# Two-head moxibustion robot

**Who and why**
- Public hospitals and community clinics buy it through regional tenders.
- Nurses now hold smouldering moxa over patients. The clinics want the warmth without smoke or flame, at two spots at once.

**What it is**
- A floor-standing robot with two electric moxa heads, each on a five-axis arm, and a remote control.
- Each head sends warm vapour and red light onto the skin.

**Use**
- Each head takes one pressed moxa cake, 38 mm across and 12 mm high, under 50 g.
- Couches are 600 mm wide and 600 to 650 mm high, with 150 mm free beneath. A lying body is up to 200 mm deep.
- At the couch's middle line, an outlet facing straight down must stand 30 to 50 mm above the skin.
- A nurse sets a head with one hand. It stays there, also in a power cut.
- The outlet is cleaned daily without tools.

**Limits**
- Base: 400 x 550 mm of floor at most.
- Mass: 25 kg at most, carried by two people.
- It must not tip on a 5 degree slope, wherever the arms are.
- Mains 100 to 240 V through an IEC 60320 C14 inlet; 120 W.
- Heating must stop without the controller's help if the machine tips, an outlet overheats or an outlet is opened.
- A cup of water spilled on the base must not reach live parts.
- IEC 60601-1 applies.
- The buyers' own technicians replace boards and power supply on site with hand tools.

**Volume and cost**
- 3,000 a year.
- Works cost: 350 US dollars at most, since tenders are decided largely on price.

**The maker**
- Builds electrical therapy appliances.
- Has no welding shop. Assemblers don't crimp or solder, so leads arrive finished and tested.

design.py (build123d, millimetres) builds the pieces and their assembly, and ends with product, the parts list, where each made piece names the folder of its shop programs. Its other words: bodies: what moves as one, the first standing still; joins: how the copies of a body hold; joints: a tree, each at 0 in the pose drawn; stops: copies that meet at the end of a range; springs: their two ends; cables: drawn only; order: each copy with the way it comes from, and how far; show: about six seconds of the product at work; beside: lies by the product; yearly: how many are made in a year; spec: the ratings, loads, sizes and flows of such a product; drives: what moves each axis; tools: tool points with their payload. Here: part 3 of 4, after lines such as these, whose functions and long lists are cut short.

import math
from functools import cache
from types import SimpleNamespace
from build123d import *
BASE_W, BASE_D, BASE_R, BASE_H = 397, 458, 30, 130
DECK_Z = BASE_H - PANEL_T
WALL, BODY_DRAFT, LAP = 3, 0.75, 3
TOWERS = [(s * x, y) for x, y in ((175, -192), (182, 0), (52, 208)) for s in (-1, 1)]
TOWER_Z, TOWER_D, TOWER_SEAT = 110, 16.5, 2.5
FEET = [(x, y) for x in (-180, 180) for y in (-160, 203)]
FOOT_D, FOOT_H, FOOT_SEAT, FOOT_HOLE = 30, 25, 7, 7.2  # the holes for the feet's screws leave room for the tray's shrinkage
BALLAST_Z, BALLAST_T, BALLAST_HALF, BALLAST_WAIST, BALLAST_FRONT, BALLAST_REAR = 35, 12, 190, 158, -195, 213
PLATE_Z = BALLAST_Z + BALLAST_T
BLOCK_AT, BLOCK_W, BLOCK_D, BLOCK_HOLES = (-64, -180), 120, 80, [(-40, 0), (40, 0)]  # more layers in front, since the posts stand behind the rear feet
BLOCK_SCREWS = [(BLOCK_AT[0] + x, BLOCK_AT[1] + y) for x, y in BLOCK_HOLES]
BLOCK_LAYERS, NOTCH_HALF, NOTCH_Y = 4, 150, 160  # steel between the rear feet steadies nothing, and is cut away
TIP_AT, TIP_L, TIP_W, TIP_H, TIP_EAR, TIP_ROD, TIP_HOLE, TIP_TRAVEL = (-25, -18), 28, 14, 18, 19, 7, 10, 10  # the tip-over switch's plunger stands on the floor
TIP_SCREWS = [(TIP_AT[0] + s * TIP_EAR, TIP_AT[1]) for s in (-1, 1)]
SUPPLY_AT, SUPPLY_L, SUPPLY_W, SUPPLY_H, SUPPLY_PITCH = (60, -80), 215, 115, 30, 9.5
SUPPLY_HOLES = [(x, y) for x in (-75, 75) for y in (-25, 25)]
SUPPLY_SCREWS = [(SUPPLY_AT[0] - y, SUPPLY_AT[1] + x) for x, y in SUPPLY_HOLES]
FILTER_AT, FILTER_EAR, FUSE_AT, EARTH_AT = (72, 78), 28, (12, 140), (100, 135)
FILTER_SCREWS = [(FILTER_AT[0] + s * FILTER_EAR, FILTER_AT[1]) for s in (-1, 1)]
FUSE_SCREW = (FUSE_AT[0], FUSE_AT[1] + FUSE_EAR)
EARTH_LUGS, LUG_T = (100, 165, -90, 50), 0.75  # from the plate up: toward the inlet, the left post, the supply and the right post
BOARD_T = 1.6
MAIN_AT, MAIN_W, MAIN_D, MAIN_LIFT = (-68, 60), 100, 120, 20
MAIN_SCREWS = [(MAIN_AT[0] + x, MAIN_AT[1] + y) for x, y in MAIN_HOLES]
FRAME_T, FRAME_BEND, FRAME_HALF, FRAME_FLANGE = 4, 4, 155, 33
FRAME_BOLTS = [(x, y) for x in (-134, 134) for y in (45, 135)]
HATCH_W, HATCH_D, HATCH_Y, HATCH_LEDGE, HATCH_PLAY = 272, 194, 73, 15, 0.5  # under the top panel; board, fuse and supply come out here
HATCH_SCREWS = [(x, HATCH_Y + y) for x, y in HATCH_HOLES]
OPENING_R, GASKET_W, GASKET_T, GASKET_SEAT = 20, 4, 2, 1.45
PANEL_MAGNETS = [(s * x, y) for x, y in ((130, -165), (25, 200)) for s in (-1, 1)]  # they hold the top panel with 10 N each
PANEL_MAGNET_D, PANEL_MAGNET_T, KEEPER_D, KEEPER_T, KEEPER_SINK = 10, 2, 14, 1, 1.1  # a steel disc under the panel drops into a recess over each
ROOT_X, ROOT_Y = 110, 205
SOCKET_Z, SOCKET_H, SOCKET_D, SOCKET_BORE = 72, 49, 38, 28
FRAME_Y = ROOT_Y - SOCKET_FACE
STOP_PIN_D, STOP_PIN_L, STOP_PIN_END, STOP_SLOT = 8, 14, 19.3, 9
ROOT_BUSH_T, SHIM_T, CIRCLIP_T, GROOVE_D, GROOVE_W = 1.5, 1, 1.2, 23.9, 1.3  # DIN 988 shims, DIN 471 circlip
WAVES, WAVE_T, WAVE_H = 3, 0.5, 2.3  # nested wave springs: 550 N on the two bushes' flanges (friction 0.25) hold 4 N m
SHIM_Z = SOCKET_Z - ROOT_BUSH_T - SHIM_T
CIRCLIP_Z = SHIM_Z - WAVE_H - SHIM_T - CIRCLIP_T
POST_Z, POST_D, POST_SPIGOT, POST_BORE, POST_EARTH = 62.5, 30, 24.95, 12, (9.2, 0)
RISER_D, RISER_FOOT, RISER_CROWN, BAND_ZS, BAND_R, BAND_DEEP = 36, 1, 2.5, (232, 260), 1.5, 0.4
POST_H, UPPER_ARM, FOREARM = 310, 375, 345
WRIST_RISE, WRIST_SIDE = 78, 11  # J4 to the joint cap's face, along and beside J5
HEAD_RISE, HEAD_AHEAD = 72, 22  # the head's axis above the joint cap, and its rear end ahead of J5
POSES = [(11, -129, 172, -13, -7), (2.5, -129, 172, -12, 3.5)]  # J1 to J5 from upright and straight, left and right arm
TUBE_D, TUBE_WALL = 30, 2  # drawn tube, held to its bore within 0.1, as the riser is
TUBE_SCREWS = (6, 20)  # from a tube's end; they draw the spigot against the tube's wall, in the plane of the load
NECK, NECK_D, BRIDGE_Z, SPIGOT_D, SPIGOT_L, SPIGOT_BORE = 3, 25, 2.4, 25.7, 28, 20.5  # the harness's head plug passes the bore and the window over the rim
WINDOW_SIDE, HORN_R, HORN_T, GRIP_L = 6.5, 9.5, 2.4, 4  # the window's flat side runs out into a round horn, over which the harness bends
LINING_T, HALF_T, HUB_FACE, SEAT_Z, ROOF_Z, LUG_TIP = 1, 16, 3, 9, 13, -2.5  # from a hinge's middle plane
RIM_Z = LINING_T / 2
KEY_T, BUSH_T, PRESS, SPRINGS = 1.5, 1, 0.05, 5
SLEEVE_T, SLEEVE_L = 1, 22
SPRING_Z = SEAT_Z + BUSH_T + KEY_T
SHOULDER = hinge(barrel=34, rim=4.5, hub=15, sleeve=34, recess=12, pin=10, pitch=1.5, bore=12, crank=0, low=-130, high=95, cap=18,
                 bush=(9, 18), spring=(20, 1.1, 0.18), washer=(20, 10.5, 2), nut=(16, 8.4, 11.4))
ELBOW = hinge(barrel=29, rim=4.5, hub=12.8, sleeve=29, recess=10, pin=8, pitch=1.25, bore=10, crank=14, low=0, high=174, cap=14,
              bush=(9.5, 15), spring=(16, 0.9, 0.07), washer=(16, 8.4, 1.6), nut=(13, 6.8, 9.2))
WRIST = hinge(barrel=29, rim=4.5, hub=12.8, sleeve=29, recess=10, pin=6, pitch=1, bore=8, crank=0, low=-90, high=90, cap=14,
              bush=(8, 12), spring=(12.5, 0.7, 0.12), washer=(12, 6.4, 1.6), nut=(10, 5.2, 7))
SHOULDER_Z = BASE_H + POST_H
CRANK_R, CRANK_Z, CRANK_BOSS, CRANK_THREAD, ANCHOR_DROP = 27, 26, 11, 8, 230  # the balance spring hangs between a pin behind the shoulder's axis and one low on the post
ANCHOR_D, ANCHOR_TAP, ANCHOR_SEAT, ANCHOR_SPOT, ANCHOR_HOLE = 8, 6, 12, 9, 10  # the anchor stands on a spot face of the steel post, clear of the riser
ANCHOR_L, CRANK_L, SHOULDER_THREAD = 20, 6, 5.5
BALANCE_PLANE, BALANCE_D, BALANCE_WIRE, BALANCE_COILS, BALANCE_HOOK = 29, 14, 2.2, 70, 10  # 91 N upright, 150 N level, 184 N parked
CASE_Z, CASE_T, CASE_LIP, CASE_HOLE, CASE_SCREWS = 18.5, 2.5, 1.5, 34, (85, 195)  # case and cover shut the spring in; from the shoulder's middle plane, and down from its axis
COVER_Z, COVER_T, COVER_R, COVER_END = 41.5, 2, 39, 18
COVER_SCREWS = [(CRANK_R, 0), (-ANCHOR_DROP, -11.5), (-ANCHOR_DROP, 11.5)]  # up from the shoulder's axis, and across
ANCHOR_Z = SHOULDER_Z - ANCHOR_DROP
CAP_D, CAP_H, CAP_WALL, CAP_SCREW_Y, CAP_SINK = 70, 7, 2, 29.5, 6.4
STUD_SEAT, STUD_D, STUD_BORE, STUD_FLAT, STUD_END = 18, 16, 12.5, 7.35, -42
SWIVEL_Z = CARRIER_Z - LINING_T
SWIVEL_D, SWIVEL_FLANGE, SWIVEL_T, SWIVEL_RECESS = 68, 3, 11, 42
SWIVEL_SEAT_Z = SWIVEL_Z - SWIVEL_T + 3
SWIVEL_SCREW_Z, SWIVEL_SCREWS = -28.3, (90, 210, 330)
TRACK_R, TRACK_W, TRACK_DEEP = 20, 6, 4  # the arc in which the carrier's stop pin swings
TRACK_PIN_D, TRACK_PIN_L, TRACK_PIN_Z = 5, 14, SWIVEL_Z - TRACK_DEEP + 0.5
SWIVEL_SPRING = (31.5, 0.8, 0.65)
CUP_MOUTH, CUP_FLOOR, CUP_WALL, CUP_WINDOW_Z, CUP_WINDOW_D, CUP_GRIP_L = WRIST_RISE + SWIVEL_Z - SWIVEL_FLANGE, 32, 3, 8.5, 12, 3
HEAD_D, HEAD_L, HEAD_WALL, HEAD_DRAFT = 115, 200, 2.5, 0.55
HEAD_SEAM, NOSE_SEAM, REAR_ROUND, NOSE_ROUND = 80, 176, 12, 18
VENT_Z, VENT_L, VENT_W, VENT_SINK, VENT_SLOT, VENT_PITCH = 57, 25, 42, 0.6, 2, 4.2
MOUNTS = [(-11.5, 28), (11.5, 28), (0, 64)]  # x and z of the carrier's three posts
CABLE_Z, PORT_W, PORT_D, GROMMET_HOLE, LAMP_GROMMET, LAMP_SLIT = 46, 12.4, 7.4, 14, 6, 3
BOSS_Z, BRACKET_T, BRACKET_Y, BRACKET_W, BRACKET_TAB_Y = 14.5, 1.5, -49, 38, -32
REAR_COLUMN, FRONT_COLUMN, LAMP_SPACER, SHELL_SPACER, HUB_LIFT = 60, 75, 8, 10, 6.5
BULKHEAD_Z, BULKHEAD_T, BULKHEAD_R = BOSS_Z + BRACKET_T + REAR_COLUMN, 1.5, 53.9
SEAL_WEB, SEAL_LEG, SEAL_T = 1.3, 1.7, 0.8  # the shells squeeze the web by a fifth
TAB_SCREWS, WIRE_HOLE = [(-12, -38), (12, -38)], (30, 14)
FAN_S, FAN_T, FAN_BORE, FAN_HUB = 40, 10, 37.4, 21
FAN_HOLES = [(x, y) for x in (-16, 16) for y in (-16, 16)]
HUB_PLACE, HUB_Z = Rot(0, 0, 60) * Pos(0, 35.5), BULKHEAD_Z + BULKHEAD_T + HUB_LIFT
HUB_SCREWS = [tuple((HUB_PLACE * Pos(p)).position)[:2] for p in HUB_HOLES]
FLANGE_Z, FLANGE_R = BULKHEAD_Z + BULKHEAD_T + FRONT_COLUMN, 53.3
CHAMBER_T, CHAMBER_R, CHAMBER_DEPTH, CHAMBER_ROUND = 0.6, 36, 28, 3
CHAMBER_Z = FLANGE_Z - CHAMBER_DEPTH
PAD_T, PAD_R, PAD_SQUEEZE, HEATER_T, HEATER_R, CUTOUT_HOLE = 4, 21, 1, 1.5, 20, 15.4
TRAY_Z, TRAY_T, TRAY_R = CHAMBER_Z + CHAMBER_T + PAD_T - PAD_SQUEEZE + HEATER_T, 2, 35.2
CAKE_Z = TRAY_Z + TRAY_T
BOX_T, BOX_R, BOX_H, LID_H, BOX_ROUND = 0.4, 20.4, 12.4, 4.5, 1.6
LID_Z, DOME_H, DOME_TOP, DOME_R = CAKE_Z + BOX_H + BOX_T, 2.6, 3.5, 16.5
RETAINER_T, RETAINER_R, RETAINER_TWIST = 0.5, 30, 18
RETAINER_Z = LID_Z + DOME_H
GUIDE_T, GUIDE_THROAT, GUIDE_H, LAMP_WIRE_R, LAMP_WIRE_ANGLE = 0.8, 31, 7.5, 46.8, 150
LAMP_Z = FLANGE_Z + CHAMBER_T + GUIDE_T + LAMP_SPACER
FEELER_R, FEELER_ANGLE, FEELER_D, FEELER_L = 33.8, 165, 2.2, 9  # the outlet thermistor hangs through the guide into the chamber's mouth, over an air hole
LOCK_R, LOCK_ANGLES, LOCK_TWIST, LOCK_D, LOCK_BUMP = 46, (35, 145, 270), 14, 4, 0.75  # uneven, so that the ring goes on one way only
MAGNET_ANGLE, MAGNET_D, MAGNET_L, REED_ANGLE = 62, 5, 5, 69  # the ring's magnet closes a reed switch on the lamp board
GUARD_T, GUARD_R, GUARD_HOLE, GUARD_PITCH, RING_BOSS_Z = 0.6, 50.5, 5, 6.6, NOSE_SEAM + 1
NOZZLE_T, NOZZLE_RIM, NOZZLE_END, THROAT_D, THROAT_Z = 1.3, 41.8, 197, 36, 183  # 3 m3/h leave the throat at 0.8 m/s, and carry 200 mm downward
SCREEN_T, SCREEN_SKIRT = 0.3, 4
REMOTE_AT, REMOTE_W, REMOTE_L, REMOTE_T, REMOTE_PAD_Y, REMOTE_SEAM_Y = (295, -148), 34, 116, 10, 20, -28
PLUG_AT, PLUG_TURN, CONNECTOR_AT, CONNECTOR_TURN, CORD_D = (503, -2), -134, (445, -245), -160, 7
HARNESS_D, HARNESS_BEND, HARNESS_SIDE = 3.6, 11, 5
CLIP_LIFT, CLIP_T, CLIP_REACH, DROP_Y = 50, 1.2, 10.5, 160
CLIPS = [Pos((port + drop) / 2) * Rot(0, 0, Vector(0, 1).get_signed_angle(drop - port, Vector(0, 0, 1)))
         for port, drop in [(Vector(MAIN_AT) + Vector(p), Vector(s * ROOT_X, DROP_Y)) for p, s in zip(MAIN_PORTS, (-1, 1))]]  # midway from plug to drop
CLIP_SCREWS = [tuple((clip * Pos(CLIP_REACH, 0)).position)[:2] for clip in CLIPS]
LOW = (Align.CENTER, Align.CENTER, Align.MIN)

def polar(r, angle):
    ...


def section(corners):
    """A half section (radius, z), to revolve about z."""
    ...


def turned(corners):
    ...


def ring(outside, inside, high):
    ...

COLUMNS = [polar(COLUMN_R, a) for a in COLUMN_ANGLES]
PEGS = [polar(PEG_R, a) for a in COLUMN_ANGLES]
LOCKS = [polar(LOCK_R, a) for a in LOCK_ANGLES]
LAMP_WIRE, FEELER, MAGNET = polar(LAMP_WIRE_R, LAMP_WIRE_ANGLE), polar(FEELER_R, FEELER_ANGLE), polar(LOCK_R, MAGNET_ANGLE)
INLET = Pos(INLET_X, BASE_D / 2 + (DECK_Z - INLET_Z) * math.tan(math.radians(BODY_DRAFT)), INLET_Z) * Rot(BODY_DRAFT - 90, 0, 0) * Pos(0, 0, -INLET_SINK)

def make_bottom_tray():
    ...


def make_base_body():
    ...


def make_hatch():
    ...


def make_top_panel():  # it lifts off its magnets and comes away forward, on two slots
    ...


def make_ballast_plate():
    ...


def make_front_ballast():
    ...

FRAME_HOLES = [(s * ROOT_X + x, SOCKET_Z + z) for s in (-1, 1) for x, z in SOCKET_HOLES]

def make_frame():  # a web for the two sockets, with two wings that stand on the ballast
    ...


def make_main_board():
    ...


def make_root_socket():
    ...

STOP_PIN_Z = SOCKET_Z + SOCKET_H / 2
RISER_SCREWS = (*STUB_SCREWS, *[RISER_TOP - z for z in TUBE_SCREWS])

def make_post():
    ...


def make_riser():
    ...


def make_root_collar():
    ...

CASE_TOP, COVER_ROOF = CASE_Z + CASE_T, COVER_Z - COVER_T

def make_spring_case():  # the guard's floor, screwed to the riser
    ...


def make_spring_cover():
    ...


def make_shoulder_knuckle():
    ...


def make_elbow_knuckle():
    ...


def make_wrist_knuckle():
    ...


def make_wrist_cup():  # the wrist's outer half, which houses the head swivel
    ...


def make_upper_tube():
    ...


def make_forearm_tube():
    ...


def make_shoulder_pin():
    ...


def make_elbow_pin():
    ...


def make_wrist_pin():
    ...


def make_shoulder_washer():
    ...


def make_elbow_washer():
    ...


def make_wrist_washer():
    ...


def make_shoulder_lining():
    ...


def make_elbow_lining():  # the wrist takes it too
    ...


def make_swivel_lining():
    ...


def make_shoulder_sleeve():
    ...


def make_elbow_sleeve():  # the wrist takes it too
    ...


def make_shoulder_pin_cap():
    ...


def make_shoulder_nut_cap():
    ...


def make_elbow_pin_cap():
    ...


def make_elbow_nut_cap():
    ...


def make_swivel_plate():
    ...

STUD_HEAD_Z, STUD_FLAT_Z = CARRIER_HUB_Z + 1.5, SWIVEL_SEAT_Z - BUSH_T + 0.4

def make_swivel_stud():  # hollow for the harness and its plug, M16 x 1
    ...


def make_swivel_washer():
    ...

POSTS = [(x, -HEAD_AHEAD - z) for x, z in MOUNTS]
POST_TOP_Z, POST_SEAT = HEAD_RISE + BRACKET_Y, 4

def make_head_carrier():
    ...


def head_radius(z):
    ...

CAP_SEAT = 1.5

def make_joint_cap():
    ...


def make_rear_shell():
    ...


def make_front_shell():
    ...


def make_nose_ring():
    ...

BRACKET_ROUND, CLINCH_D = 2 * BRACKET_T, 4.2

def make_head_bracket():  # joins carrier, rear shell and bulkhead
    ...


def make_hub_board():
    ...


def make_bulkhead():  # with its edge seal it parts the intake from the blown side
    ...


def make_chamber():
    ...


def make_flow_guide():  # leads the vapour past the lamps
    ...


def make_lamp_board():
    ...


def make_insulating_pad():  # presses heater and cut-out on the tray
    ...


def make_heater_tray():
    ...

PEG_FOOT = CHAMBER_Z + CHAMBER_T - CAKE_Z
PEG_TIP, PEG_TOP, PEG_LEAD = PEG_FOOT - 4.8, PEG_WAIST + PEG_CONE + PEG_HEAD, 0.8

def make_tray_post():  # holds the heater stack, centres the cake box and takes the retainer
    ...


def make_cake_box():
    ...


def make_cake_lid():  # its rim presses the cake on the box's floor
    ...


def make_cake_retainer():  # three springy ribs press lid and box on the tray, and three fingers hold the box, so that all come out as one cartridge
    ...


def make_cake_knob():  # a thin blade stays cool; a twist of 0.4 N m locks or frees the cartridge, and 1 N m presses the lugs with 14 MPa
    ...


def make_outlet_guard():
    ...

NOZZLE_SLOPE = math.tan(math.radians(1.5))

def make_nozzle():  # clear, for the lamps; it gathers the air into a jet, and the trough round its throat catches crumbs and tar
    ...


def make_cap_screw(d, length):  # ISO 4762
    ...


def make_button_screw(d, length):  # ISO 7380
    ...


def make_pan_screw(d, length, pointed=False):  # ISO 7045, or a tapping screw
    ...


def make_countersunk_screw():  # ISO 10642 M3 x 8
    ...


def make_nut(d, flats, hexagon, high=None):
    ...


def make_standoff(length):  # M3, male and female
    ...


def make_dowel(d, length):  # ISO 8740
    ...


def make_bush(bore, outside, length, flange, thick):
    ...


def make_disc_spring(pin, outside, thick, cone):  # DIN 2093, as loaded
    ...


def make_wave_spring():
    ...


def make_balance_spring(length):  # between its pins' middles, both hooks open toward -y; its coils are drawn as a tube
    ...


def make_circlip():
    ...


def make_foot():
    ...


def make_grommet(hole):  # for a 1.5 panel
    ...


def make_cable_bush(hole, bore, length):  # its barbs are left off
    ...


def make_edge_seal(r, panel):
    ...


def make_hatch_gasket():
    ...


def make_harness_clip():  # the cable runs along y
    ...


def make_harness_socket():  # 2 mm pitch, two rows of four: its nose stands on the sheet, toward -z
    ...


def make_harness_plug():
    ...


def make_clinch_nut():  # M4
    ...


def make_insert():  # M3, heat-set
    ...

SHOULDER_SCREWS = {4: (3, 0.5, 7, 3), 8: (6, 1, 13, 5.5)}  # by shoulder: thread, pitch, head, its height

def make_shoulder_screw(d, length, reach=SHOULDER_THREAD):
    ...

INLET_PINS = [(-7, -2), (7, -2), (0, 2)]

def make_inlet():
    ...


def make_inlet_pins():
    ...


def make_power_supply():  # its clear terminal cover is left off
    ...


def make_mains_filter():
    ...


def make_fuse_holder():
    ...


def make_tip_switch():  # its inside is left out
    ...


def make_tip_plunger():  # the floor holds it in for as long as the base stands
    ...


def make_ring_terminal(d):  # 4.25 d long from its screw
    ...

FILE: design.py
def make_fan_frame():
    with BuildPart() as frame:
        with BuildSketch():
            RectangleRounded(FAN_S, FAN_S, 3.4)
            Circle(FAN_BORE / 2, mode=Mode.SUBTRACT)
            with Locations(*FAN_HOLES):
                Circle(1.75, mode=Mode.SUBTRACT)
        extrude(amount=FAN_T)
        with BuildSketch():
            Circle(FAN_HUB / 2)
            with PolarLocations(14.5, 3, start_angle=-90):
                Rectangle(9.6, 3.8)
        extrude(amount=2)
    return frame.part


def make_fan_rotor():
    low, high, tip = 2.4, FAN_T - 0.5, FAN_BORE / 2 - 0.6
    with BuildPart() as blade:
        for r, lean in ((FAN_HUB / 2 - 0.6, 48), (tip + 2, 28)):
            c, s = polar(1, lean)
            half = 0.47 * (high - low - 0.8) / s
            with BuildSketch(Plane((r, 0, (low + high) / 2), (0, c, s), (1, 0, 0))):
                with BuildLine():
                    ThreePointArc((-half, 0), (0, 0.14 * half + 0.8), (half, 0))
                    ThreePointArc((half, 0), (0, 0.14 * half), (-half, 0))
                make_face()
        loft()
        with Locations((0, 0, low)):
            Cylinder(tip, high - low, align=LOW, mode=Mode.INTERSECT)
    with BuildPart() as rotor:
        revolve(section([(0, low), (FAN_HUB / 2, low), (FAN_HUB / 2, high, 0.8), (0, high)]), Axis.Z)
        with PolarLocations(0, 7):
            add(blade.part)
    return rotor.part


def make_cut_out():  # half-inch snap disc, sensing face on z = 0
    with BuildPart() as switch:
        revolve(section([(0, 0), (8.5, 0, 0.5), (8.5, HEATER_T), (7.5, HEATER_T), (7.5, 11, 0.4), (0, 11)]), Axis.Z)
        with Locations((-6, 0, 11), (6, 0, 11)):
            Box(0.8, 6.3, 9, align=LOW)
    return switch.part


def make_probe(d, length):  # thermistor or thermal fuse, lying along x
    with BuildPart() as probe:
        Box(length, d, d, align=LOW)
        fillet(probe.edges().filter_by(Axis.X), 0.3 * d)
    return probe.part


def make_outlet_thermistor():  # a glass bead on sleeved leads, hanging from z = 0
    return turned([(0, 0), (FEELER_D / 2, 0), (FEELER_D / 2, -FEELER_L, 1), (0, -FEELER_L)])


def make_magnet(d, length):
    return turned([(0, 0), (d / 2, 0, 0.3), (d / 2, length, 0.3), (0, length)])


def make_keeper():
    return turned([(0, 0), (KEEPER_D / 2, 0), (KEEPER_D / 2, KEEPER_T), (0, KEEPER_T)])


def make_outlet_screen():  # pushed over the nozzle's throat; its 0.3 weave is drawn coarse
    neck, top = THROAT_D / 2 + NOZZLE_T, THROAT_Z + SCREEN_SKIRT
    hem = neck + SCREEN_SKIRT * NOZZLE_SLOPE
    with BuildPart() as screen:
        revolve(section([(0, THROAT_Z - SCREEN_T), (neck + SCREEN_T, THROAT_Z - SCREEN_T), (hem + SCREEN_T, top), (hem, top), (neck, THROAT_Z), (0, THROAT_Z)]), Axis.Z)
        with BuildSketch(Plane.XY.offset(THROAT_Z)):
            with Locations(*[p for p in GridLocations(2.6, 2.6, 13, 13).local_locations if p.position.length < THROAT_D / 2 - 1.5]):
                Rectangle(2, 2)
        extrude(amount=-SCREEN_T, mode=Mode.SUBTRACT)
    return screen.part


def make_dust_mesh():  # its weave is drawn coarse
    first, last = VENT_Z - VENT_L / 2 - 2, VENT_Z + VENT_L / 2 + 2

    def wall(z):
        return head_radius(0) - HEAD_WALL + (z - HEAD_WALL) * (HEAD_D / 2 - head_radius(0)) / (HEAD_SEAM + LAP - HEAD_WALL)

    with BuildPart() as mesh:
        strip = section([(wall(first), first), (wall(last), last), (wall(last) - 0.3, last), (wall(first) - 0.3, first)])
        revolve(Rot(0, 0, -24) * strip, Axis.Z, 48)
        with BuildSketch(Plane.YZ.offset(40)):
            with Locations((0, VENT_Z)):
                with GridLocations(3.4, 3.4, 11, 7):
                    Rectangle(2.8, 2.8)
        extrude(amount=20, mode=Mode.SUBTRACT)
    return mesh.part


def make_moxa_cake():
    return turned([(0, 0), (BOX_R - 1.4, 0, 1.5), (BOX_R - 1.4, BOX_H - BOX_T, 1.5), (0, BOX_H - BOX_T)])


def make_remote():
    with BuildPart() as remote:
        with BuildSketch():
            RectangleRounded(REMOTE_W, REMOTE_L, 5)
        extrude(amount=REMOTE_T)
        fillet(remote.edges().filter_by(Plane.XY), 1.5)
        with BuildSketch(Plane.XY.offset(REMOTE_T)):  # ring of four keys, and eleven others
            with Locations((0, REMOTE_PAD_Y)):
                Circle(13.5)
                Circle(6.8, mode=Mode.SUBTRACT)
            with Locations((-9, 45), (9, 45)):
                Circle(3.8)
            with Locations((0, -9)):
                with GridLocations(9.5, 8, 3, 3):
                    SlotOverall(8, 5)
        extrude(amount=0.8)
        with Locations((0, REMOTE_SEAM_Y, REMOTE_T)):  # seam under the keys
            Box(REMOTE_W, 0.6, 0.8, mode=Mode.SUBTRACT)
    return remote.part


def make_remote_key():
    return turned([(0, 0), (6, 0), (6, 1.3, 0.8), (0, 1.3)])


def make_cord_end(wide, thick, body, relief):
    """A moulded plug or connector that lies on the floor: its face on y = 0, its ribbed relief toward +y."""
    with BuildPart() as end:
        for y, w, t in ((0, wide, thick), (0.7 * body, wide, thick), (body, CORD_D + 7, CORD_D + 6)):
            with BuildSketch(Plane.XZ.offset(-y)):
                with Locations((0, thick / 2)):
                    RectangleRounded(w, t, 0.25 * t)
        loft(ruled=True)
        with Locations(Location((0, body, thick / 2), (-90, 0, 0))):
            Cylinder(CORD_D / 2 + 1, relief, align=LOW)
        for k in range(5):
            with Locations(Location((0, body + (k + 0.4) * relief / 5, thick / 2), (-90, 0, 0))):
                Cylinder(CORD_D / 2 + 2.6 - 0.25 * k, relief * 0.12, align=LOW)
    return end.part


PLUG, CONNECTOR = (26, 22, 27, 20), (23, 16, 46, 20)


def make_plug_pins():  # NEMA 5-15P
    with BuildPart() as pins:
        with Locations((-6.35, 0, 5), (6.35, 0, 5)):
            Box(1.5, 17.5, 6.35, align=(Align.CENTER, Align.MAX, Align.CENTER))
        with Locations(Location((0, 0, 16.9), (90, 0, 0))):
            Cylinder(2.4, 20.6, align=LOW)
    return pins.part


def make_cord_connector():  # IEC 60320 C13
    with BuildPart() as connector:
        add(make_cord_end(*CONNECTOR))
        with Locations(*[(x, 0, CONNECTOR[1] / 2 + y) for x, y in INLET_PINS]):
            Box(2.4, 30, 4.6, mode=Mode.SUBTRACT)
    return connector.part


# ---------------------------------------------------------------- places

NEAR, FAR = Rot(0, 90, 0), Rot(0, -90, 0)  # a hinge's halves: toward the base and toward the head
FLIP = Rot(180, 0, 0)

def arm(k):
    """The frames of one arm, from its root to its head."""
    a = SimpleNamespace(k=k, side=("left", "right")[k], angles=POSES[k])
    j1, j2, j3, j4, j5 = a.angles
    a.root = Pos((2 * k - 1) * ROOT_X, ROOT_Y, 0)
    a.post = a.root * Rot(0, 0, j1)
    a.shoulder = a.post * Pos(0, 0, SHOULDER_Z)
    a.upper = a.shoulder * Rot(j2, 0, 0)
    a.elbow = a.upper * Pos(0, -ELBOW.crank, UPPER_ARM)
    a.fore = a.elbow * Rot(j3, 0, 0)
    a.wrist = a.fore * Pos(0, ELBOW.crank, FOREARM)
    a.cup = a.wrist * Rot(j4, 0, 0)
    a.swivel = a.cup * Pos(-WRIST_SIDE, 0, WRIST_RISE)
    a.carrier = a.swivel * Rot(0, 0, j5)
    a.head = a.carrier * Pos(0, -HEAD_AHEAD, HEAD_RISE) * Rot(90, 0, 0)
    a.fan = a.head * Pos(0, 0, BULKHEAD_Z) * Rot(0, 180, 0)
    a.spigots = [half * Pos(h.neck, h.crank, 0) for half, h in ((a.shoulder * NEAR, SHOULDER), (a.upper * FAR, SHOULDER), (a.elbow * NEAR, ELBOW),
                                                                (a.fore * FAR, ELBOW), (a.wrist * NEAR, WRIST))]  # x runs from the tube's end into it
    a.guard = a.shoulder * FAR
    aside, below = polar(CRANK_R, 90 - j2)
    a.stretch = math.hypot(aside, ANCHOR_DROP - below)
    a.balance = a.post * Pos(-BALANCE_PLANE, 0, ANCHOR_Z) * Rot(-math.degrees(math.asin(aside / a.stretch)), 0, 0)
    return a


ARMS = [arm(0), arm(1)]
SUPPLY = Pos(*SUPPLY_AT, PLATE_Z) * Rot(0, 0, 90)
MAIN_Z = PLATE_Z + MAIN_LIFT
EARTH_PLACES = [Pos(*EARTH_AT, PLATE_Z + 0.8 + n * LUG_T) * Rot(0, 0, turn) for n, turn in enumerate(EARTH_LUGS)]
EARTH_TOP = PLATE_Z + 0.8 + len(EARTH_LUGS) * LUG_T
CLIP_Z = PLATE_Z + CLIP_LIFT
POST_LUG = Pos(*POST_EARTH, POST_Z) * Rot(0, 0, -90) * FLIP
PORT = Location((0, BRACKET_Y, CABLE_Z), (-90, 0, 0))
TIP_PLACE = Pos(*TIP_AT, PLATE_Z)
PLUG_PLACE, CONNECTOR_PLACE = Pos(PLUG_AT) * Rot(0, 0, PLUG_TURN + 180), Pos(CONNECTOR_AT) * Rot(0, 0, CONNECTOR_TURN + 180)
FUSE_ANGLE, SENSOR_ANGLE, PROBE_R = 150, 30, 24


def in_heads(*places):
    return [a.head * p for a in ARMS for p in places]


def at_level(spots, z, turn=Location()):
    return [Pos(x, y, z) * turn for x, y in spots]


def in_spigots(which, *places):
    """Each place in those spigots of both arms, counted from the post outward."""
    return [a.spigots[n] * p for a in ARMS for n in which for p in places]


def spring_stack(h):
    """A hinge's disc springs in series, every second one turned over."""
    high = sum(h.spring[1:])
    return [Pos(0, 0, SPRING_Z + (n + 1) * high) * FLIP if n % 2 else Pos(0, 0, SPRING_Z + n * high) for n in range(SPRINGS)]


def probe_place(angle):
    return Rot(0, 0, angle) * Pos(PROBE_R, 0, TRAY_Z) * Rot(0, 0, 90) * FLIP


if __name__ == "__main__":
    cached = cache(lambda make, *sizes: make(*sizes))

    def copies(places, make, *sizes):
        return [place * cached(make, *sizes) for place in places]

    left, right = ARMS
    assembly = Compound(children=[
        Location() * make_bottom_tray(),  # Bottom tray-1
        Location() * make_base_body(),  # Base body-1
        *copies(at_level(HATCH_SCREWS, DECK_Z - WALL), make_insert),  # Hatch insert
        Pos(0, 0, DECK_Z - WALL - GASKET_SEAT) * make_hatch_gasket(),  # Hatch gasket-1
        Pos(0, HATCH_Y, DECK_Z - WALL) * make_hatch(),  # Hatch-1
        *copies(at_level(HATCH_SCREWS, DECK_Z - 0.04), make_countersunk_screw),  # Hatch screw
        Pos(0, 0, DECK_Z) * make_top_panel(),  # Top panel-1
        *copies(at_level(PANEL_MAGNETS, DECK_Z - KEEPER_SINK, FLIP), make_magnet, PANEL_MAGNET_D, PANEL_MAGNET_T),  # Panel magnet
        *copies(at_level(PANEL_MAGNETS, DECK_Z - KEEPER_T), make_keeper),  # Panel keeper
        Pos(0, 0, BALLAST_Z) * make_ballast_plate(),  # Ballast plate-1
        *copies([Pos(*BLOCK_AT, PLATE_Z + n * BALLAST_T) for n in range(BLOCK_LAYERS)], make_front_ballast),  # Front ballast
        *copies(at_level(BLOCK_SCREWS, PLATE_Z + BLOCK_LAYERS * BALLAST_T), make_cap_screw, 6, 60),  # Ballast screw
        Location() * make_frame(),  # Frame-1
        *copies(at_level(FEET, FOOT_H), make_foot),  # Foot
        *copies(at_level(FEET, FOOT_H - FOOT_SEAT), ring, 14.6, 6.4, 1),  # Foot washer
        *copies(at_level(FEET, FOOT_H - FOOT_SEAT, FLIP), make_cap_screw, 6, 25),  # Foot screw
        *copies(at_level(TOWERS, TOWER_Z - TOWER_SEAT, FLIP), make_pan_screw, 3.5, 13, True),  # Body screw
        *copies(at_level(FRAME_BOLTS, PLATE_Z + FRAME_T), make_cap_screw, 8, 12),  # Frame bolt
        SUPPLY * make_power_supply(),  # Power supply-1
        *copies(at_level(SUPPLY_SCREWS, BALLAST_Z - 0.8), ring, 9, 4.3, 0.8),  # Supply washer
        *copies(at_level(SUPPLY_SCREWS, BALLAST_Z - 0.8, FLIP), make_button_screw, 4, 16),  # Supply screw
        Pos(*FILTER_AT, PLATE_Z) * make_mains_filter(),  # Mains filter-1
        Pos(*FUSE_AT, PLATE_Z) * make_fuse_holder(),  # Fuse holder-1
        *copies([*at_level(FILTER_SCREWS, PLATE_Z + 1), Pos(*FUSE_SCREW, PLATE_Z + 2)], make_pan_screw, 3, 8),  # Filter screw
        TIP_PLACE * make_tip_switch(),  # Tip switch-1
        Pos(TIP_AT) * make_tip_plunger(),  # Tip plunger-1
        *copies(at_level(TIP_SCREWS, PLATE_Z + 2), make_pan_screw, 3, 8),  # Tip switch screw
        Pos(*EARTH_AT, PLATE_Z) * ring(9, 4.3, 0.8),  # Earth washer-1
        *copies(EARTH_PLACES, make_ring_terminal, 4),  # Earth terminal
        Pos(*EARTH_AT, EARTH_TOP) * ring(7.6, 4.1, 0.9),  # Earth lock washer-1
        Pos(*EARTH_AT, EARTH_TOP + 0.9) * make_cap_screw(4, 10),  # Earth screw-1
        INLET * make_inlet(),  # Mains inlet-1
        INLET * make_inlet_pins(),  # Inlet pins-1
        *copies(at_level(MAIN_SCREWS, PLATE_Z), make_standoff, MAIN_LIFT),  # Main standoff
        Pos(*MAIN_AT, MAIN_Z) * make_main_board(),  # Main board-1
        *copies(at_level(MAIN_SCREWS, MAIN_Z + BOARD_T), make_pan_screw, 3, 6),  # Main board screw
        *copies(at_level(CLIP_SCREWS, PLATE_Z), make_standoff, CLIP_LIFT),  # Clip standoff
        *copies([Pos(0, 0, CLIP_Z) * clip for clip in CLIPS], make_harness_clip),  # Harness clip
        *copies(at_level(CLIP_SCREWS, CLIP_Z + 2 * CLIP_T), make_pan_screw, 3, 8),  # Clip screw

        *copies([a.root * Pos(0, 0, SOCKET_Z) for a in ARMS], make_root_socket),  # Root socket
        *copies([Location((x, FRAME_Y - FRAME_T, z), (90, 0, 0)) for x, z in FRAME_HOLES], make_cap_screw, 6, 12),  # Socket bolt
        *copies([a.root * p for a in ARMS for p in (Pos(0, 0, SOCKET_Z + SOCKET_H), Pos(0, 0, SOCKET_Z) * FLIP)], make_bush, 25, SOCKET_BORE, 16.5, 35, ROOT_BUSH_T),  # Root bush
        *copies([a.post * Pos(0, 0, BASE_H) for a in ARMS], make_root_collar),  # Root collar
        *copies([a.post for a in ARMS], make_post),  # Post
        *copies([a.post * Location((0, STOP_PIN_END - STOP_PIN_L, STOP_PIN_Z), (-90, 0, 0)) for a in ARMS], make_dowel, STOP_PIN_D, STOP_PIN_L),  # Root stop pin
        *copies([a.post * Pos(0, 0, z) for a in ARMS for z in (SHIM_Z, CIRCLIP_Z + CIRCLIP_T)], ring, 35, 25, SHIM_T),  # Root shim
        *copies([a.post * Pos(0, 0, SHIM_Z - WAVE_H + n * WAVE_T) for a in ARMS for n in range(WAVES)], make_wave_spring),  # Root wave spring
        *copies([a.post * Pos(0, 0, CIRCLIP_Z) for a in ARMS], make_circlip),  # Root circlip
        *copies([a.post * POST_LUG for a in ARMS], make_ring_terminal, 3),  # Post earth terminal
        *copies([a.post * POST_LUG * Pos(0, 0, LUG_T) for a in ARMS], make_pan_screw, 3, 6),  # Post earth screw
        *copies([a.post for a in ARMS], make_riser),  # Riser
        *copies([a.post * Location((0, RISER_D / 2, z), (-90, 0, 0)) for a in ARMS for z in RISER_SCREWS], make_button_screw, 4, 10),  # Riser screw
        *copies([a.post * Pos(-ANCHOR_SEAT, 0, ANCHOR_Z) * FAR for a in ARMS], make_shoulder_screw, ANCHOR_D, ANCHOR_L),  # Spring anchor
        *copies([a.upper * FAR * Pos(-CRANK_R, 0, CRANK_Z) for a in ARMS], make_shoulder_screw, ANCHOR_D, CRANK_L, CRANK_THREAD),  # Spring pin
        *copies([a.balance for a in ARMS], make_balance_spring, left.stretch),  # Balance spring
        *copies([a.guard for a in ARMS], make_spring_case),  # Spring case
        *copies([a.guard * Pos(-drop, 0, CASE_TOP - 0.04) for a in ARMS for drop in CASE_SCREWS], make_countersunk_screw),  # Case screw
        *copies([a.guard for a in ARMS], make_spring_cover),  # Spring cover
        *copies([a.guard * p for a in ARMS for p in at_level(COVER_SCREWS, COVER_Z)], make_pan_screw, 2.9, 9.5, True),  # Cover screw

        *copies([p for a in ARMS for p in (a.shoulder * NEAR, a.upper * FAR)], make_shoulder_knuckle),  # Shoulder knuckle
        *copies([a.shoulder * FAR for a in ARMS], make_shoulder_pin),  # Shoulder pin
        *copies([a.shoulder * FAR * Pos(0, 0, -RIM_Z) for a in ARMS], make_shoulder_lining),  # Shoulder lining
        *copies([a.shoulder * FAR * Pos(0, 0, -SLEEVE_L / 2) for a in ARMS], make_shoulder_sleeve),  # Shoulder sleeve
        *copies([a.upper * FAR * Pos(0, 0, SEAT_Z) for a in ARMS], make_bush, SHOULDER.pin, SHOULDER.bore, *SHOULDER.bush, BUSH_T),  # Shoulder bush
        *copies([a.shoulder * FAR * Pos(0, 0, SEAT_Z + BUSH_T) for a in ARMS], make_shoulder_washer),  # Shoulder washer
        *copies([a.shoulder * FAR * p for a in ARMS for p in spring_stack(SHOULDER)], make_disc_spring, SHOULDER.pin, *SHOULDER.spring),  # Shoulder spring
        *copies([a.shoulder * FAR * Pos(0, 0, SHOULDER.stack_z) for a in ARMS], ring, *SHOULDER.washer),  # Shoulder nut washer
        *copies([a.shoulder * FAR * Pos(0, 0, SHOULDER.nut_z) for a in ARMS], make_nut, SHOULDER.pin, *SHOULDER.nut),  # Shoulder nut
        *copies([a.shoulder * NEAR * Pos(0, 0, HALF_T) for a in ARMS], make_shoulder_pin_cap),  # Shoulder pin cap
        *copies([a.upper * FAR * Pos(0, 0, HALF_T) for a in ARMS], make_shoulder_nut_cap),  # Shoulder nut cap
        *copies([a.upper * Pos(0, 0, SHOULDER.neck) for a in ARMS], make_upper_tube),  # Upper tube

        *copies([p for a in ARMS for p in (a.elbow * NEAR, a.fore * FAR)], make_elbow_knuckle),  # Elbow knuckle
        *copies([a.elbow * FAR for a in ARMS], make_elbow_pin),  # Elbow pin
        *copies([a.elbow * FAR * Pos(0, 0, -RIM_Z) for a in ARMS], make_elbow_lining),  # Elbow lining
        *copies([a.elbow * FAR * Pos(0, 0, -SLEEVE_L / 2) for a in ARMS], make_elbow_sleeve),  # Elbow sleeve
        *copies([a.fore * FAR * Pos(0, 0, SEAT_Z) for a in ARMS], make_bush, ELBOW.pin, ELBOW.bore, *ELBOW.bush, BUSH_T),  # Elbow bush
        *copies([a.elbow * FAR * Pos(0, 0, SEAT_Z + BUSH_T) for a in ARMS], make_elbow_washer),  # Elbow washer
        *copies([a.elbow * FAR * p for a in ARMS for p in spring_stack(ELBOW)], make_disc_spring, ELBOW.pin, *ELBOW.spring),  # Elbow spring
        *copies([a.elbow * FAR * Pos(0, 0, ELBOW.stack_z) for a in ARMS], ring, *ELBOW.washer),  # Elbow nut washer
        *copies([a.elbow * FAR * Pos(0, 0, ELBOW.nut_z) for a in ARMS], make_nut, ELBOW.pin, *ELBOW.nut),  # Elbow nut
        *copies([a.elbow * NEAR * Pos(0, 0, HALF_T) for a in ARMS], make_elbow_pin_cap),  # Elbow pin cap
        *copies([a.fore * FAR * Pos(0, 0, HALF_T) for a in ARMS], make_elbow_nut_cap),  # Elbow nut cap
        *copies([a.fore * Pos(0, ELBOW.crank, ELBOW.neck) for a in ARMS], make_forearm_tube),  # Forearm tube

        *copies([a.wrist * NEAR for a in ARMS], make_wrist_knuckle),  # Wrist knuckle
        *copies([a.cup * FAR for a in ARMS], make_wrist_cup),  # Wrist cup
        *copies([a.wrist * FAR for a in ARMS], make_wrist_pin),  # Wrist pin
        *copies([a.wrist * FAR * Pos(0, 0, -RIM_Z) for a in ARMS], make_elbow_lining),  # Wrist lining
        *copies([a.wrist * FAR * Pos(0, 0, -SLEEVE_L / 2) for a in ARMS], make_elbow_sleeve),  # Wrist sleeve
        *copies([a.cup * FAR * Pos(0, 0, SEAT_Z) for a in ARMS], make_bush, WRIST.pin, WRIST.bore, *WRIST.bush, BUSH_T),  # Wrist bush
        *copies([a.wrist * FAR * Pos(0, 0, SEAT_Z + BUSH_T) for a in ARMS], make_wrist_washer),  # Wrist washer
        *copies([a.wrist * FAR * p for a in ARMS for p in spring_stack(WRIST)], make_disc_spring, WRIST.pin, *WRIST.spring),  # Wrist spring
        *copies([a.wrist * FAR * Pos(0, 0, WRIST.stack_z) for a in ARMS], ring, *WRIST.washer),  # Wrist nut washer
        *copies([a.wrist * FAR * Pos(0, 0, WRIST.nut_z) for a in ARMS], make_nut, WRIST.pin, *WRIST.nut),  # Wrist nut
        *copies([a.wrist * NEAR * Pos(0, 0, HALF_T) for a in ARMS], make_elbow_pin_cap),  # Wrist pin cap
        *copies([a.cup * FAR * Pos(0, 0, HALF_T) for a in ARMS], make_elbow_nut_cap),  # Wrist nut cap
        *copies(in_spigots(range(1, 5), *[Location((x, TUBE_D / 2, 0), (-90, 0, 0)) for x in TUBE_SCREWS]), make_button_screw, 4, 6),  # Tube screw
        *copies(in_spigots(range(5), Pos(SPIGOT_L, 0, 0) * NEAR), make_cable_bush, SPIGOT_BORE, HARNESS_D, GRIP_L),  # Spigot grip
        *copies([a.cup * FAR * Pos(CUP_FLOOR, 0, CUP_WINDOW_Z) * NEAR for a in ARMS], make_cable_bush, CUP_WINDOW_D, HARNESS_D, CUP_GRIP_L),  # Cup grip

        *copies([a.swivel for a in ARMS], make_swivel_plate),  # Swivel plate
        *copies([a.swivel * Rot(0, 0, t) * Location((SWIVEL_D / 2, 0, SWIVEL_SCREW_Z), (0, 90, 0)) for a in ARMS for t in SWIVEL_SCREWS], make_button_screw, 3, 8),  # Swivel screw
        *copies([a.carrier * Pos(TRACK_R, 0, TRACK_PIN_Z) for a in ARMS], make_dowel, TRACK_PIN_D, TRACK_PIN_L),  # Swivel stop pin
        *copies([a.swivel * Pos(0, 0, SWIVEL_Z) for a in ARMS], make_swivel_lining),  # Swivel lining
        *copies([a.swivel * Pos(0, 0, SWIVEL_SEAT_Z) * FLIP for a in ARMS], make_bush, STUD_D, STUD_SEAT, 8, 24, BUSH_T),  # Swivel bush
        *copies([a.carrier for a in ARMS], make_swivel_stud),  # Swivel stud
        *copies([a.carrier * Pos(0, 0, SWIVEL_SEAT_Z - BUSH_T - KEY_T) for a in ARMS], make_swivel_washer),  # Swivel washer
        *copies([a.carrier * Pos(0, 0, SWIVEL_SEAT_Z - BUSH_T - KEY_T) * FLIP for a in ARMS], make_disc_spring, STUD_D, *SWIVEL_SPRING),  # Swivel spring
        *copies([a.carrier * Pos(0, 0, SWIVEL_SEAT_Z - BUSH_T - KEY_T - sum(SWIVEL_SPRING[1:])) * FLIP for a in ARMS], make_nut, STUD_D, 24, 8),  # Swivel nut
        *copies([a.carrier * Pos(0, 0, STUD_END) * FLIP for a in ARMS], make_bush, STUD_BORE - 1, STUD_BORE, 27, 15, 1),  # Stud sleeve
        *copies([a.carrier for a in ARMS], make_head_carrier),  # Head carrier
        *copies([a.carrier for a in ARMS], make_joint_cap),  # Joint cap
        *copies([a.carrier * Pos(0, CAP_SCREW_Y, CAP_SEAT - CAP_H) for a in ARMS], make_pan_screw, 3, 8),  # Joint cap screw
        *copies([a.carrier * p for a in ARMS for p in at_level(POSTS, POST_TOP_Z - POST_SEAT, FLIP)], make_cap_screw, 4, 8),  # Head screw

        *copies([left.head], make_rear_shell),  # Silver rear shell
        *copies([right.head], make_rear_shell),  # Green rear shell
        *copies([left.head], make_front_shell),  # Silver front shell
        *copies([right.head], make_front_shell),  # Green front shell
        *copies([left.head], make_nose_ring),  # Silver nose ring
        *copies([right.head], make_nose_ring),  # Green nose ring
        *copies(in_heads(*at_level(COLUMNS, BOSS_Z)), make_insert),  # Shell insert
        *copies(in_heads(Location()), make_dust_mesh),  # Dust mesh
        *copies(in_heads(Location()), make_head_bracket),  # Head bracket
        *copies(in_heads(*[Location((x, BRACKET_Y + BRACKET_T, z), (-90, 0, 0)) for x, z in MOUNTS]), make_clinch_nut),  # Bracket nut
        *copies(in_heads(PORT), make_harness_socket),  # Harness socket
        *copies(in_heads(PORT), make_harness_plug),  # Harness plug
        *copies(in_heads(*at_level(HUB_SCREWS, BULKHEAD_Z)), ring, CLINCH_D, 3, BULKHEAD_T + HUB_LIFT),  # Hub standoff
        *copies(in_heads(Pos(0, 0, HUB_Z) * HUB_PLACE), make_hub_board),  # Hub board
        *copies(in_heads(*at_level(HUB_SCREWS, HUB_Z + BOARD_T)), make_pan_screw, 3, 5),  # Hub board screw
        *copies(in_heads(*at_level(COLUMNS, BOSS_Z + BRACKET_T)), make_standoff, REAR_COLUMN),  # Rear column
        *copies(in_heads(Pos(0, 0, BULKHEAD_Z)), make_bulkhead),  # Bulkhead
        *copies(in_heads(Pos(0, 0, BULKHEAD_Z)), make_edge_seal, BULKHEAD_R, BULKHEAD_T),  # Bulkhead seal
        *copies(in_heads(Pos(*WIRE_HOLE, BULKHEAD_Z + BULKHEAD_T)), make_grommet, GROMMET_HOLE),  # Bulkhead grommet
        *copies(in_heads(*at_level(TAB_SCREWS, BULKHEAD_Z + BULKHEAD_T)), make_pan_screw, 2.9, 6.5, True),  # Bulkhead screw
        *copies([a.fan for a in ARMS], make_fan_frame),  # Fan frame
        *copies([a.fan for a in ARMS], make_fan_rotor),  # Fan rotor
        *copies(in_heads(*at_level(FAN_HOLES, BULKHEAD_Z - FAN_T, FLIP)), make_pan_screw, 3, 16),  # Fan screw
        *copies(in_heads(*at_level(FAN_HOLES, BULKHEAD_Z + BULKHEAD_T)), make_nut, 3, 5.5, 2.4, 4),  # Fan nut
        *copies(in_heads(*at_level(COLUMNS, BULKHEAD_Z + BULKHEAD_T)), make_standoff, FRONT_COLUMN),  # Front column
        *copies(in_heads(Location()), make_chamber),  # Chamber
        *copies(in_heads(Pos(0, 0, CHAMBER_Z + CHAMBER_T)), make_insulating_pad),  # Insulating pad
        *copies(in_heads(Pos(0, 0, TRAY_Z - HEATER_T)), ring, 2 * HEATER_R, 18, HEATER_T),  # Heater
        *copies(in_heads(Pos(0, 0, TRAY_Z) * FLIP), make_cut_out),  # Thermal cut-out
        *copies(in_heads(probe_place(FUSE_ANGLE)), make_probe, 4, 9),  # Thermal fuse
        *copies(in_heads(probe_place(SENSOR_ANGLE)), make_probe, 3, 8),  # Tray thermistor
        *copies(in_heads(Pos(0, 0, TRAY_Z)), make_heater_tray),  # Heater tray
        *copies(in_heads(*at_level(PEGS, CAKE_Z)), make_tray_post),  # Tray post
        *copies(in_heads(*at_level(PEGS, CHAMBER_Z, FLIP)), make_nut, 3, 5.5, 2.4),  # Tray nut
        *copies(in_heads(Pos(0, 0, CAKE_Z)), make_cake_box),  # Cake box
        *copies(in_heads(Pos(0, 0, CAKE_Z + BOX_T)), make_moxa_cake),  # Moxa cake
        *copies(in_heads(Pos(0, 0, LID_Z) * FLIP), make_cake_lid),  # Cake lid
        *copies(in_heads(Pos(0, 0, RETAINER_Z)), make_cake_retainer),  # Cake retainer
        *copies(in_heads(Pos(0, 0, RETAINER_Z + RETAINER_T)), make_cake_knob),  # Cake knob
        *copies(in_heads(Pos(0, 0, RETAINER_Z - BOX_T) * FLIP), make_pan_screw, 2.9, 9.5, True),  # Knob screw
        *copies(in_heads(Pos(0, 0, FLANGE_Z + CHAMBER_T)), make_flow_guide),  # Flow guide
        *copies(in_heads(Pos(0, 0, FLANGE_Z)), make_edge_seal, FLANGE_R, CHAMBER_T + GUIDE_T),  # Chamber seal
        *copies(in_heads(Pos(*LAMP_WIRE, LAMP_Z - LAMP_SPACER + 0.05)), make_grommet, LAMP_GROMMET),  # Guide grommet
        *copies(in_heads(*at_level(COLUMNS, LAMP_Z - LAMP_SPACER)), make_standoff, LAMP_SPACER),  # Lamp spacer
        *copies(in_heads(Pos(0, 0, LAMP_Z)), make_lamp_board),  # Lamp board
        *copies(in_heads(Pos(*FEELER, LAMP_Z)), make_outlet_thermistor),  # Outlet thermistor
        *copies(in_heads(*at_level(COLUMNS, LAMP_Z + BOARD_T)), make_standoff, SHELL_SPACER),  # Shell spacer
        *copies(in_heads(*at_level(COLUMNS, NOSE_SEAM - 0.04)), make_countersunk_screw),  # Shell screw
        *copies(in_heads(*at_level(LOCKS, RING_BOSS_Z, FLIP)), make_insert),  # Nose insert
        *copies(in_heads(Pos(*MAGNET, RING_BOSS_Z)), make_magnet, MAGNET_D, MAGNET_L),  # Nose magnet
        *copies(in_heads(Location()), make_nozzle),  # Nozzle
        *copies(in_heads(Location()), make_outlet_screen),  # Outlet screen
        *copies(in_heads(Pos(0, 0, RING_BOSS_Z - GUARD_T)), make_outlet_guard),  # Outlet guard
        *copies(in_heads(*at_level(LOCKS, RING_BOSS_Z - GUARD_T, FLIP)), make_shoulder_screw, LOCK_D, 3),  # Lock stud

        Pos(REMOTE_AT) * make_remote(),  # Remote-1
        Pos(REMOTE_AT) * Pos(0, REMOTE_PAD_Y, REMOTE_T) * make_remote_key(),  # Remote key-1
        PLUG_PLACE * make_cord_end(*PLUG),  # Cord plug-1
        PLUG_PLACE * make_plug_pins(),  # Plug pins-1
        CONNECTOR_PLACE * make_cord_connector(),  # Cord connector-1
    ])


# ---------------------------------------------------------------- product

X, Y, Z = Vector(1, 0, 0), Vector(0, 1, 0), Vector(0, 0, 1)
WORLD = Location()
PALE, DARK, GREY, SILVER, GREEN = "#b2c8b0", "#47705a", "#6a8074", "#c5c8c8", "#88ae94"


def at(frame, point=(0, 0, 0)):
    return [round(v, 3) for v in (frame * Pos(point)).position]


def toward(frame, way):
    return [round(v, 5) for v in (frame * Pos(way)).position - frame.position]


def made(folder, material, finish, **more):
    return {"folder": folder, "material": material, "finish": finish, **more}


def bought(name, material, finish, grams, **more):
    return {"bought": name, "material": material, "finish": finish, "grams": grams, **more}


def thread(male, d, pitch, start, end):
    return {"male": male, "d": d, "pitch": pitch, "from": list(start), "to": list(end)}


def standoff(length, metal="brass"):
    grams = round(length * (0.21 if metal == "brass" else 0.07) + 0.1, 1)
    return bought(f"hexagon standoff M3 x {length}, male and female, {metal}", metal, metal, grams,
                  threads=[thread(True, 3, 0.5, (0, 0, 0), (0, 0, -6)), thread(False, 3, 0.5, (0, 0, length), (0, 0, length - min(6.5, length - 1)))])

def shoulder_screw(d, length, grade, grams, reach=SHOULDER_THREAD):
    size, pitch, *_ = SHOULDER_SCREWS[d]
    material, finish = ("stainless steel",) * 2 if grade == "stainless" else ("alloy steel 42CrMo4", "blackened steel")
    return bought(f"shoulder screw {d} x {length}, thread M{size} x {reach}, {grade}", material, finish, grams, threads=[thread(True, size, pitch, (0, 0, 0), (0, 0, -reach))])


def edge_seal(r):
    return bought(f"silicone edge seal, U section for a 1.5 panel, web {SEAL_WEB}, {math.tau * r:.0f} long", "silicone", "black rubber", 2.8)


def hinge_pieces(name, h, newtons, grams):
    """The pivot of one hinge; the wrist takes the elbow's lining, sleeve and caps."""
    own, shared = name.lower(), "shoulder" if h is SHOULDER else "elbow"
    return {f"{name} knuckle": made(f"{own}_knuckle", "aluminium A380", f"{GREY} paint"),
            f"{name} pin": made(f"{own}_pin", "free-cutting steel 11SMnPb30", "zinc steel", threads=[thread(True, h.pin, h.pitch, (0, 0, h.tip), (0, 0, h.thread_z))]),
            f"{name} lining": made(f"{shared}_lining", "phenolic laminate", "#5a3c28 plastic"),
            f"{name} sleeve": made(f"{shared}_sleeve", "acetal (POM)", "black plastic"),
            f"{name} bush": bought(f"flanged composite bush {h.pin} x {h.bore} x {h.bush[0]}, flange {h.bush[1]}", "steel", "bronze", grams[0]),
            f"{name} washer": made(f"{own}_washer", "steel DC01", "zinc steel"),
            f"{name} spring": bought(f"disc spring {h.spring[0]} x {h.pin + 0.2} x {h.spring[1]}, series A, pressed to {newtons} N", "spring steel", "blackened steel", grams[1]),
            f"{name} nut washer": {"bought": f"ISO7089 M{h.pin}"},
            f"{name} nut": {"bought": f"ISO10511 M{h.pin}"},
            f"{name} pin cap": made(f"{shared}_pin_cap", "PP", f"{DARK} plastic"),
            f"{name} nut cap": made(f"{shared}_nut_cap", "PP", f"{DARK} plastic")}


FOOT = "rubber foot 30 x 25 with steel washer, screw hole M6, 25 kg"
INLET_NAME = "IEC 60320 C14 appliance inlet, snap-in for a 1.5 panel, 250 V 10 A"
FAN = "axial fan 40 x 40 x 10 with brushless motor, 24 V 1.2 W, 6000 rpm, 11 m3/h"
TIP_SWITCH = f"tip-over switch with a sprung floor plunger, 250 V 10 A, travel {TIP_TRAVEL}, opens 6 out"
REMOTE = "2.4 GHz remote control with cell"
CORD = "mains cord 1.5 m, NEMA 5-15P plug to IEC C13 connector, 10 A"

PIECES = {
    "Bottom tray": made("bottom_tray", "ABS V0", f"{PALE} paint"),
    "Base body": made("base_body", "ABS V0", f"{PALE} paint"),
    "Hatch insert": {"bought": "INSERT M3x6"},
    "Hatch gasket": bought(f"closed-cell foam tape {GASKET_W} x {GASKET_T}, self-adhesive", "foam", "black rubber", 1),
    "Hatch": made("hatch", "ABS V0", "light grey plastic"),
    "Hatch screw": {"bought": "ISO10642 M3x8"},
    "Top panel": made("top_panel", "acrylic", "#bad2c0 plastic"),
    "Panel magnet": {"bought": f"MAGNET {PANEL_MAGNET_D}x{PANEL_MAGNET_T}"},
    "Panel keeper": bought(f"self-adhesive steel disc {KEEPER_D} x {KEEPER_T}, counterpart for magnets", "steel", "zinc steel", 1.2),
    "Ballast plate": made("ballast_plate", "mild steel S235", "zinc steel"),
    "Front ballast": made("front_ballast", "mild steel S235", "zinc steel"),
    "Ballast screw": {"bought": "ISO4762 M6x60"},
    "Frame": made("frame", "mild steel S235", "zinc steel"),
    "Foot": bought(FOOT, "rubber", "black rubber", 17),
    "Foot washer": bought(FOOT, "steel", "zinc steel", 1),
    "Foot screw": {"bought": "ISO4762 M6x25"},
    "Body screw": {"bought": "TAPPING 3.5x13"},
    "Frame bolt": {"bought": "ISO4762 M8x12"},
    "Power supply": bought("enclosed power supply 24 V 200 W, 8.4 A, for 90 to 264 V mains, 215 x 115 x 30", "aluminium", "aluminium", 720,
                           threads=[thread(False, 4, 0.7, (*p, 0), (*p, 4)) for p in SUPPLY_HOLES]),
    "Supply washer": {"bought": "ISO7089 M4"},
    "Supply screw": {"bought": "ISO7380 M4x16"},
    "Mains filter": bought("mains filter 250 V 6 A, chassis mount, medical", "steel", "zinc steel", 48),
    "Fuse holder": bought("covered two-pole fuse holder with two fuses 5 x 20, T 3.15 A 250 V", "PA6", "black plastic", 12),
    "Filter screw": {"bought": "ISO7045 M3x8"},
    "Tip switch": bought(TIP_SWITCH, "PA6", "black plastic", 9),
    "Tip plunger": bought(TIP_SWITCH, "acetal (POM)", "black plastic", 3),
    "Tip switch screw": {"bought": "ISO7045 M3x8"},
    "Earth washer": {"bought": "ISO7089 M4"},
    "Earth terminal": bought("crimp ring terminal M4, 1.5 mm2", "copper", "tin", 0.8),
    "Earth lock washer": bought("spring lock washer M4, DIN 127 B, 4.1 x 7.6 x 0.9", "spring steel", "zinc steel", 0.2),  # drawn as a closed ring
    "Earth screw": {"bought": "ISO4762 M4x10"},
    "Mains inlet": bought(INLET_NAME, "PA6", "white plastic", 6),
    "Inlet pins": bought(INLET_NAME, "brass", "nickel", 2.6),
    "Main standoff": standoff(MAIN_LIFT),
    "Main board": made("main_board", "FR4", "green plastic"),
    "Main board screw": {"bought": "ISO7045 M3x6"},
    "Clip standoff": standoff(CLIP_LIFT),
    "Harness clip": bought("nylon P-clip 3.6 mm, 10 wide, M4, black", "PA6", "black plastic", 0.7),
    "Clip screw": {"bought": "ISO7045 M3x8"},

    "Root socket": made("root_socket", "aluminium 6063-T6", "aluminium"),
    "Socket bolt": {"bought": "ISO4762 M6x12"},
    "Root bush": bought("flanged plain bush 25 x 28 x 16.5, flange 35, plastic", "acetal (POM)", "#e6dfc0 plastic", 3.7),
    "Root collar": made("root_collar", "ABS", "#2c5e3f plastic"),
    "Post": made("post", "mild steel S235", "zinc steel"),
    "Root stop pin": bought(f"grooved pin ISO 8740 {STOP_PIN_D} x {STOP_PIN_L}, steel", "steel", "steel", 5.4),
    "Root shim": bought("shim ring 25 x 35 x 1, steel, DIN 988", "steel", "steel", 3.7),
    "Root wave spring": bought("wave spring washer 25 x 35 x 0.5, for 25 mm shaft, 2.2 high when free, 185 N at 1.3", "spring steel", "blackened steel", 1.8, flexible=True),
    "Root circlip": bought("shaft circlip DIN 471 25 x 1.2, groove 23.9 x 1.3", "spring steel", "blackened steel", 1.9, flexible=True),
    "Post earth terminal": bought("crimp ring terminal M3, 1 mm2", "copper", "tin", 0.5),
    "Post earth screw": {"bought": "ISO7045 M3x6"},
    "Riser": made("riser", "aluminium 6063-T6", f"{GREY} paint"),
    "Riser screw": {"bought": "ISO7380 M4x10"},
    "Spring anchor": shoulder_screw(ANCHOR_D, ANCHOR_L, "class 12.9", 14),
    "Spring pin": shoulder_screw(ANCHOR_D, CRANK_L, "class 12.9", 9, CRANK_THREAD),
    "Balance spring": bought(f"tension spring with open hooks, wire {BALANCE_WIRE}, outside {BALANCE_D}, {BALANCE_COILS} coils, free length 184 inside its hooks, "
                             f"hooks {BALANCE_HOOK + ANCHOR_D / 2:g} long, initial tension 35 N, 2.07 N/mm, to 220 N", "spring steel", "zinc steel", 79),
    "Spring case": made("spring_case", "ABS", f"{GREY} plastic"),
    "Case screw": {"bought": "ISO10642 M3x8"},
    "Spring cover": made("spring_cover", "ABS", f"{GREY} plastic"),
    "Cover screw": {"bought": "TAPPING 2.9x9.5"},

    **hinge_pieces("Shoulder", SHOULDER, 1250, (3.4, 2)),
    **hinge_pieces("Elbow", ELBOW, 1070, (2.7, 1)),
    **hinge_pieces("Wrist", WRIST, 550, (1.8, 0.5)),
    "Upper tube": made("upper_tube", "aluminium 6063-T6", f"{GREY} paint"),
    "Forearm tube": made("forearm_tube", "aluminium 6063-T6", f"{GREY} paint"),
    "Wrist cup": made("wrist_cup", "aluminium A380", f"{GREY} paint"),
    "Tube screw": {"bought": "ISO7380 M4x6"},
    "Spigot grip": bought(f"split nylon strain-relief bush for a {SPIGOT_BORE} mm hole, cable {HARNESS_D}", "PA6", "black plastic", 2),
    "Cup grip": bought(f"split nylon strain-relief bush for a {CUP_WINDOW_D} mm hole, cable {HARNESS_D}", "PA6", "black plastic", 0.6),

    "Swivel plate": made("swivel_plate", "aluminium 6061-T6", "aluminium"),
    "Swivel screw": {"bought": "ISO7380 M3x8"},
    "Swivel stop pin": bought(f"grooved pin ISO 8740 {TRACK_PIN_D} x {TRACK_PIN_L}, steel", "steel", "steel", 2.1),
    "Swivel lining": made("swivel_lining", "phenolic laminate", "#5a3c28 plastic"),
    "Swivel bush": bought("flanged composite bush 16 x 18 x 8, flange 24", "steel", "bronze", 4.8),
    "Swivel stud": made("swivel_stud", "free-cutting steel 11SMnPb30", "zinc steel", threads=[thread(True, STUD_D, 1, (0, 0, STUD_END), (0, 0, STUD_FLAT_Z))]),
    "Swivel washer": made("swivel_washer", "steel DC01", "zinc steel"),
    "Swivel spring": bought("disc spring 31.5 x 16.3 x 0.8, series C, pressed to 515 N", "spring steel", "blackened steel", 3.6),
    "Swivel nut": {"bought": "ISO4035 M16x1"},
    "Stud sleeve": bought("nylon cable bush 11.5 x 12.5 x 27, flange 15", "PA6", "white plastic", 0.6),
    "Head carrier": made("head_carrier", "aluminium A380", f"{DARK} paint"),
    "Joint cap": made("joint_cap", "ABS", f"{DARK} plastic"),
    "Joint cap screw": {"bought": "ISO7045 M3x8"},
    "Head screw": {"bought": "ISO4762 M4x8"},

    **{f"{colour} {name}": made(name.replace(" ", "_"), material, f"{paint} paint")
       for colour, paint in (("Silver", SILVER), ("Green", GREEN))
       for name, material in (("rear shell", "PC-ABS V0"), ("front shell", "PC-ABS V0"), ("nose ring", "PC V0"))},
    "Shell insert": {"bought": "INSERT M3x6"},
    "Dust mesh": bought("nylon dust mesh, self-adhesive, 45 x 29", "PA6", "black plastic", 0.2, flexible=True),
    "Head bracket": made("head_bracket", "galvanised steel DX51D", "zinc steel"),
    "Bracket nut": {"bought": "CLINCH M4"},
    "Harness socket": bought("PHD 2.0 double-row panel housing, 8 ways, 3 A, on its lead to the hub board", "PA6", "white plastic", 1.4),
    "Harness plug": bought("PHD 2.0 double-row plug with catch, 8 ways, 3 A", "PA6", "white plastic", 0.5),
    "Hub standoff": {"bought": "STANDOFF M3x8"},
    "Hub board": made("hub_board", "FR4", "green plastic"),
    "Hub board screw": {"bought": "ISO7045 M3x5"},
    "Rear column": standoff(REAR_COLUMN, "aluminium"),
    "Bulkhead": made("bulkhead", "aluminium 5052-H32", "aluminium"),
    "Bulkhead seal": edge_seal(BULKHEAD_R),
    "Bulkhead grommet": bought("split rubber grommet for a 14 mm hole, 14 x 6, 1.5 mm panel", "rubber", "black rubber", 1.3, flexible=True),
    "Bulkhead screw": {"bought": "TAPPING 2.9x6.5"},
    "Fan frame": bought(FAN, "PBT-GF30", "black plastic", 9.9),
    "Fan rotor": bought(FAN, "PBT-GF30", "black plastic", 6.8),
    "Fan screw": {"bought": "ISO7045 M3x16"},
    "Fan nut": {"bought": "ISO10511 M3"},
    "Front column": standoff(FRONT_COLUMN, "aluminium"),
    "Chamber": made("chamber", "stainless steel 304", "stainless steel"),
    "Insulating pad": made("insulating_pad", "silicone", "#b0483c rubber"),  # sponge grade
    "Heater": bought("ceramic ring heater 40 x 18 x 1.5, 24 V 48 W", "ceramic", "white ceramic", 5.5),
    "Thermal cut-out": bought("bimetal thermostat, half-inch disc, opens at 150 C, 10 A", "steel", "aluminium", 5),
    "Thermal fuse": bought("thermal fuse 172 C, 10 A, in a sleeve", "ceramic", "white ceramic", 0.6),
    "Tray thermistor": bought("NTC thermistor 100k, 250 C, in a ceramic block", "ceramic", "white ceramic", 0.3),
    "Heater tray": made("heater_tray", "aluminium 5052-H32", "aluminium"),
    "Tray post": made("tray_post", "stainless steel 304", "stainless steel", threads=[thread(True, 3, 0.5, (0, 0, PEG_TIP), (0, 0, PEG_FOOT))]),
    "Tray nut": {"bought": "ISO4032 M3"},
    "Cake box": made("cake_box", "stainless steel 304", "stainless steel"),
    "Moxa cake": bought("moxa cake 38 x 12", "felt", "#8a7a4a felt", 7, prop=True),  # pressed mugwort
    "Cake lid": made("cake_lid", "stainless steel 304", "stainless steel"),
    "Cake retainer": made("cake_retainer", "stainless spring steel 301", "stainless steel", flexible=True),
    "Cake knob": made("cake_knob", "PPS-GF40", "black plastic"),
    "Knob screw": {"bought": "TAPPING 2.9x9.5"},
    "Flow guide": made("flow_guide", "aluminium 5052-H32", "aluminium"),
    "Chamber seal": edge_seal(FLANGE_R),
    "Guide grommet": bought("split rubber grommet for a 6 mm hole, 6 x 4, 1.5 mm panel", "rubber", "black rubber", 0.2, flexible=True),
    "Lamp spacer": standoff(LAMP_SPACER),
    "Lamp board": made("lamp_board", "FR4", "white plastic"),
    "Outlet thermistor": bought("NTC thermistor 100k, glass bead on sleeved leads, 250 C", "glass", "#b5651d plastic", 0.1),
    "Shell spacer": standoff(SHELL_SPACER),
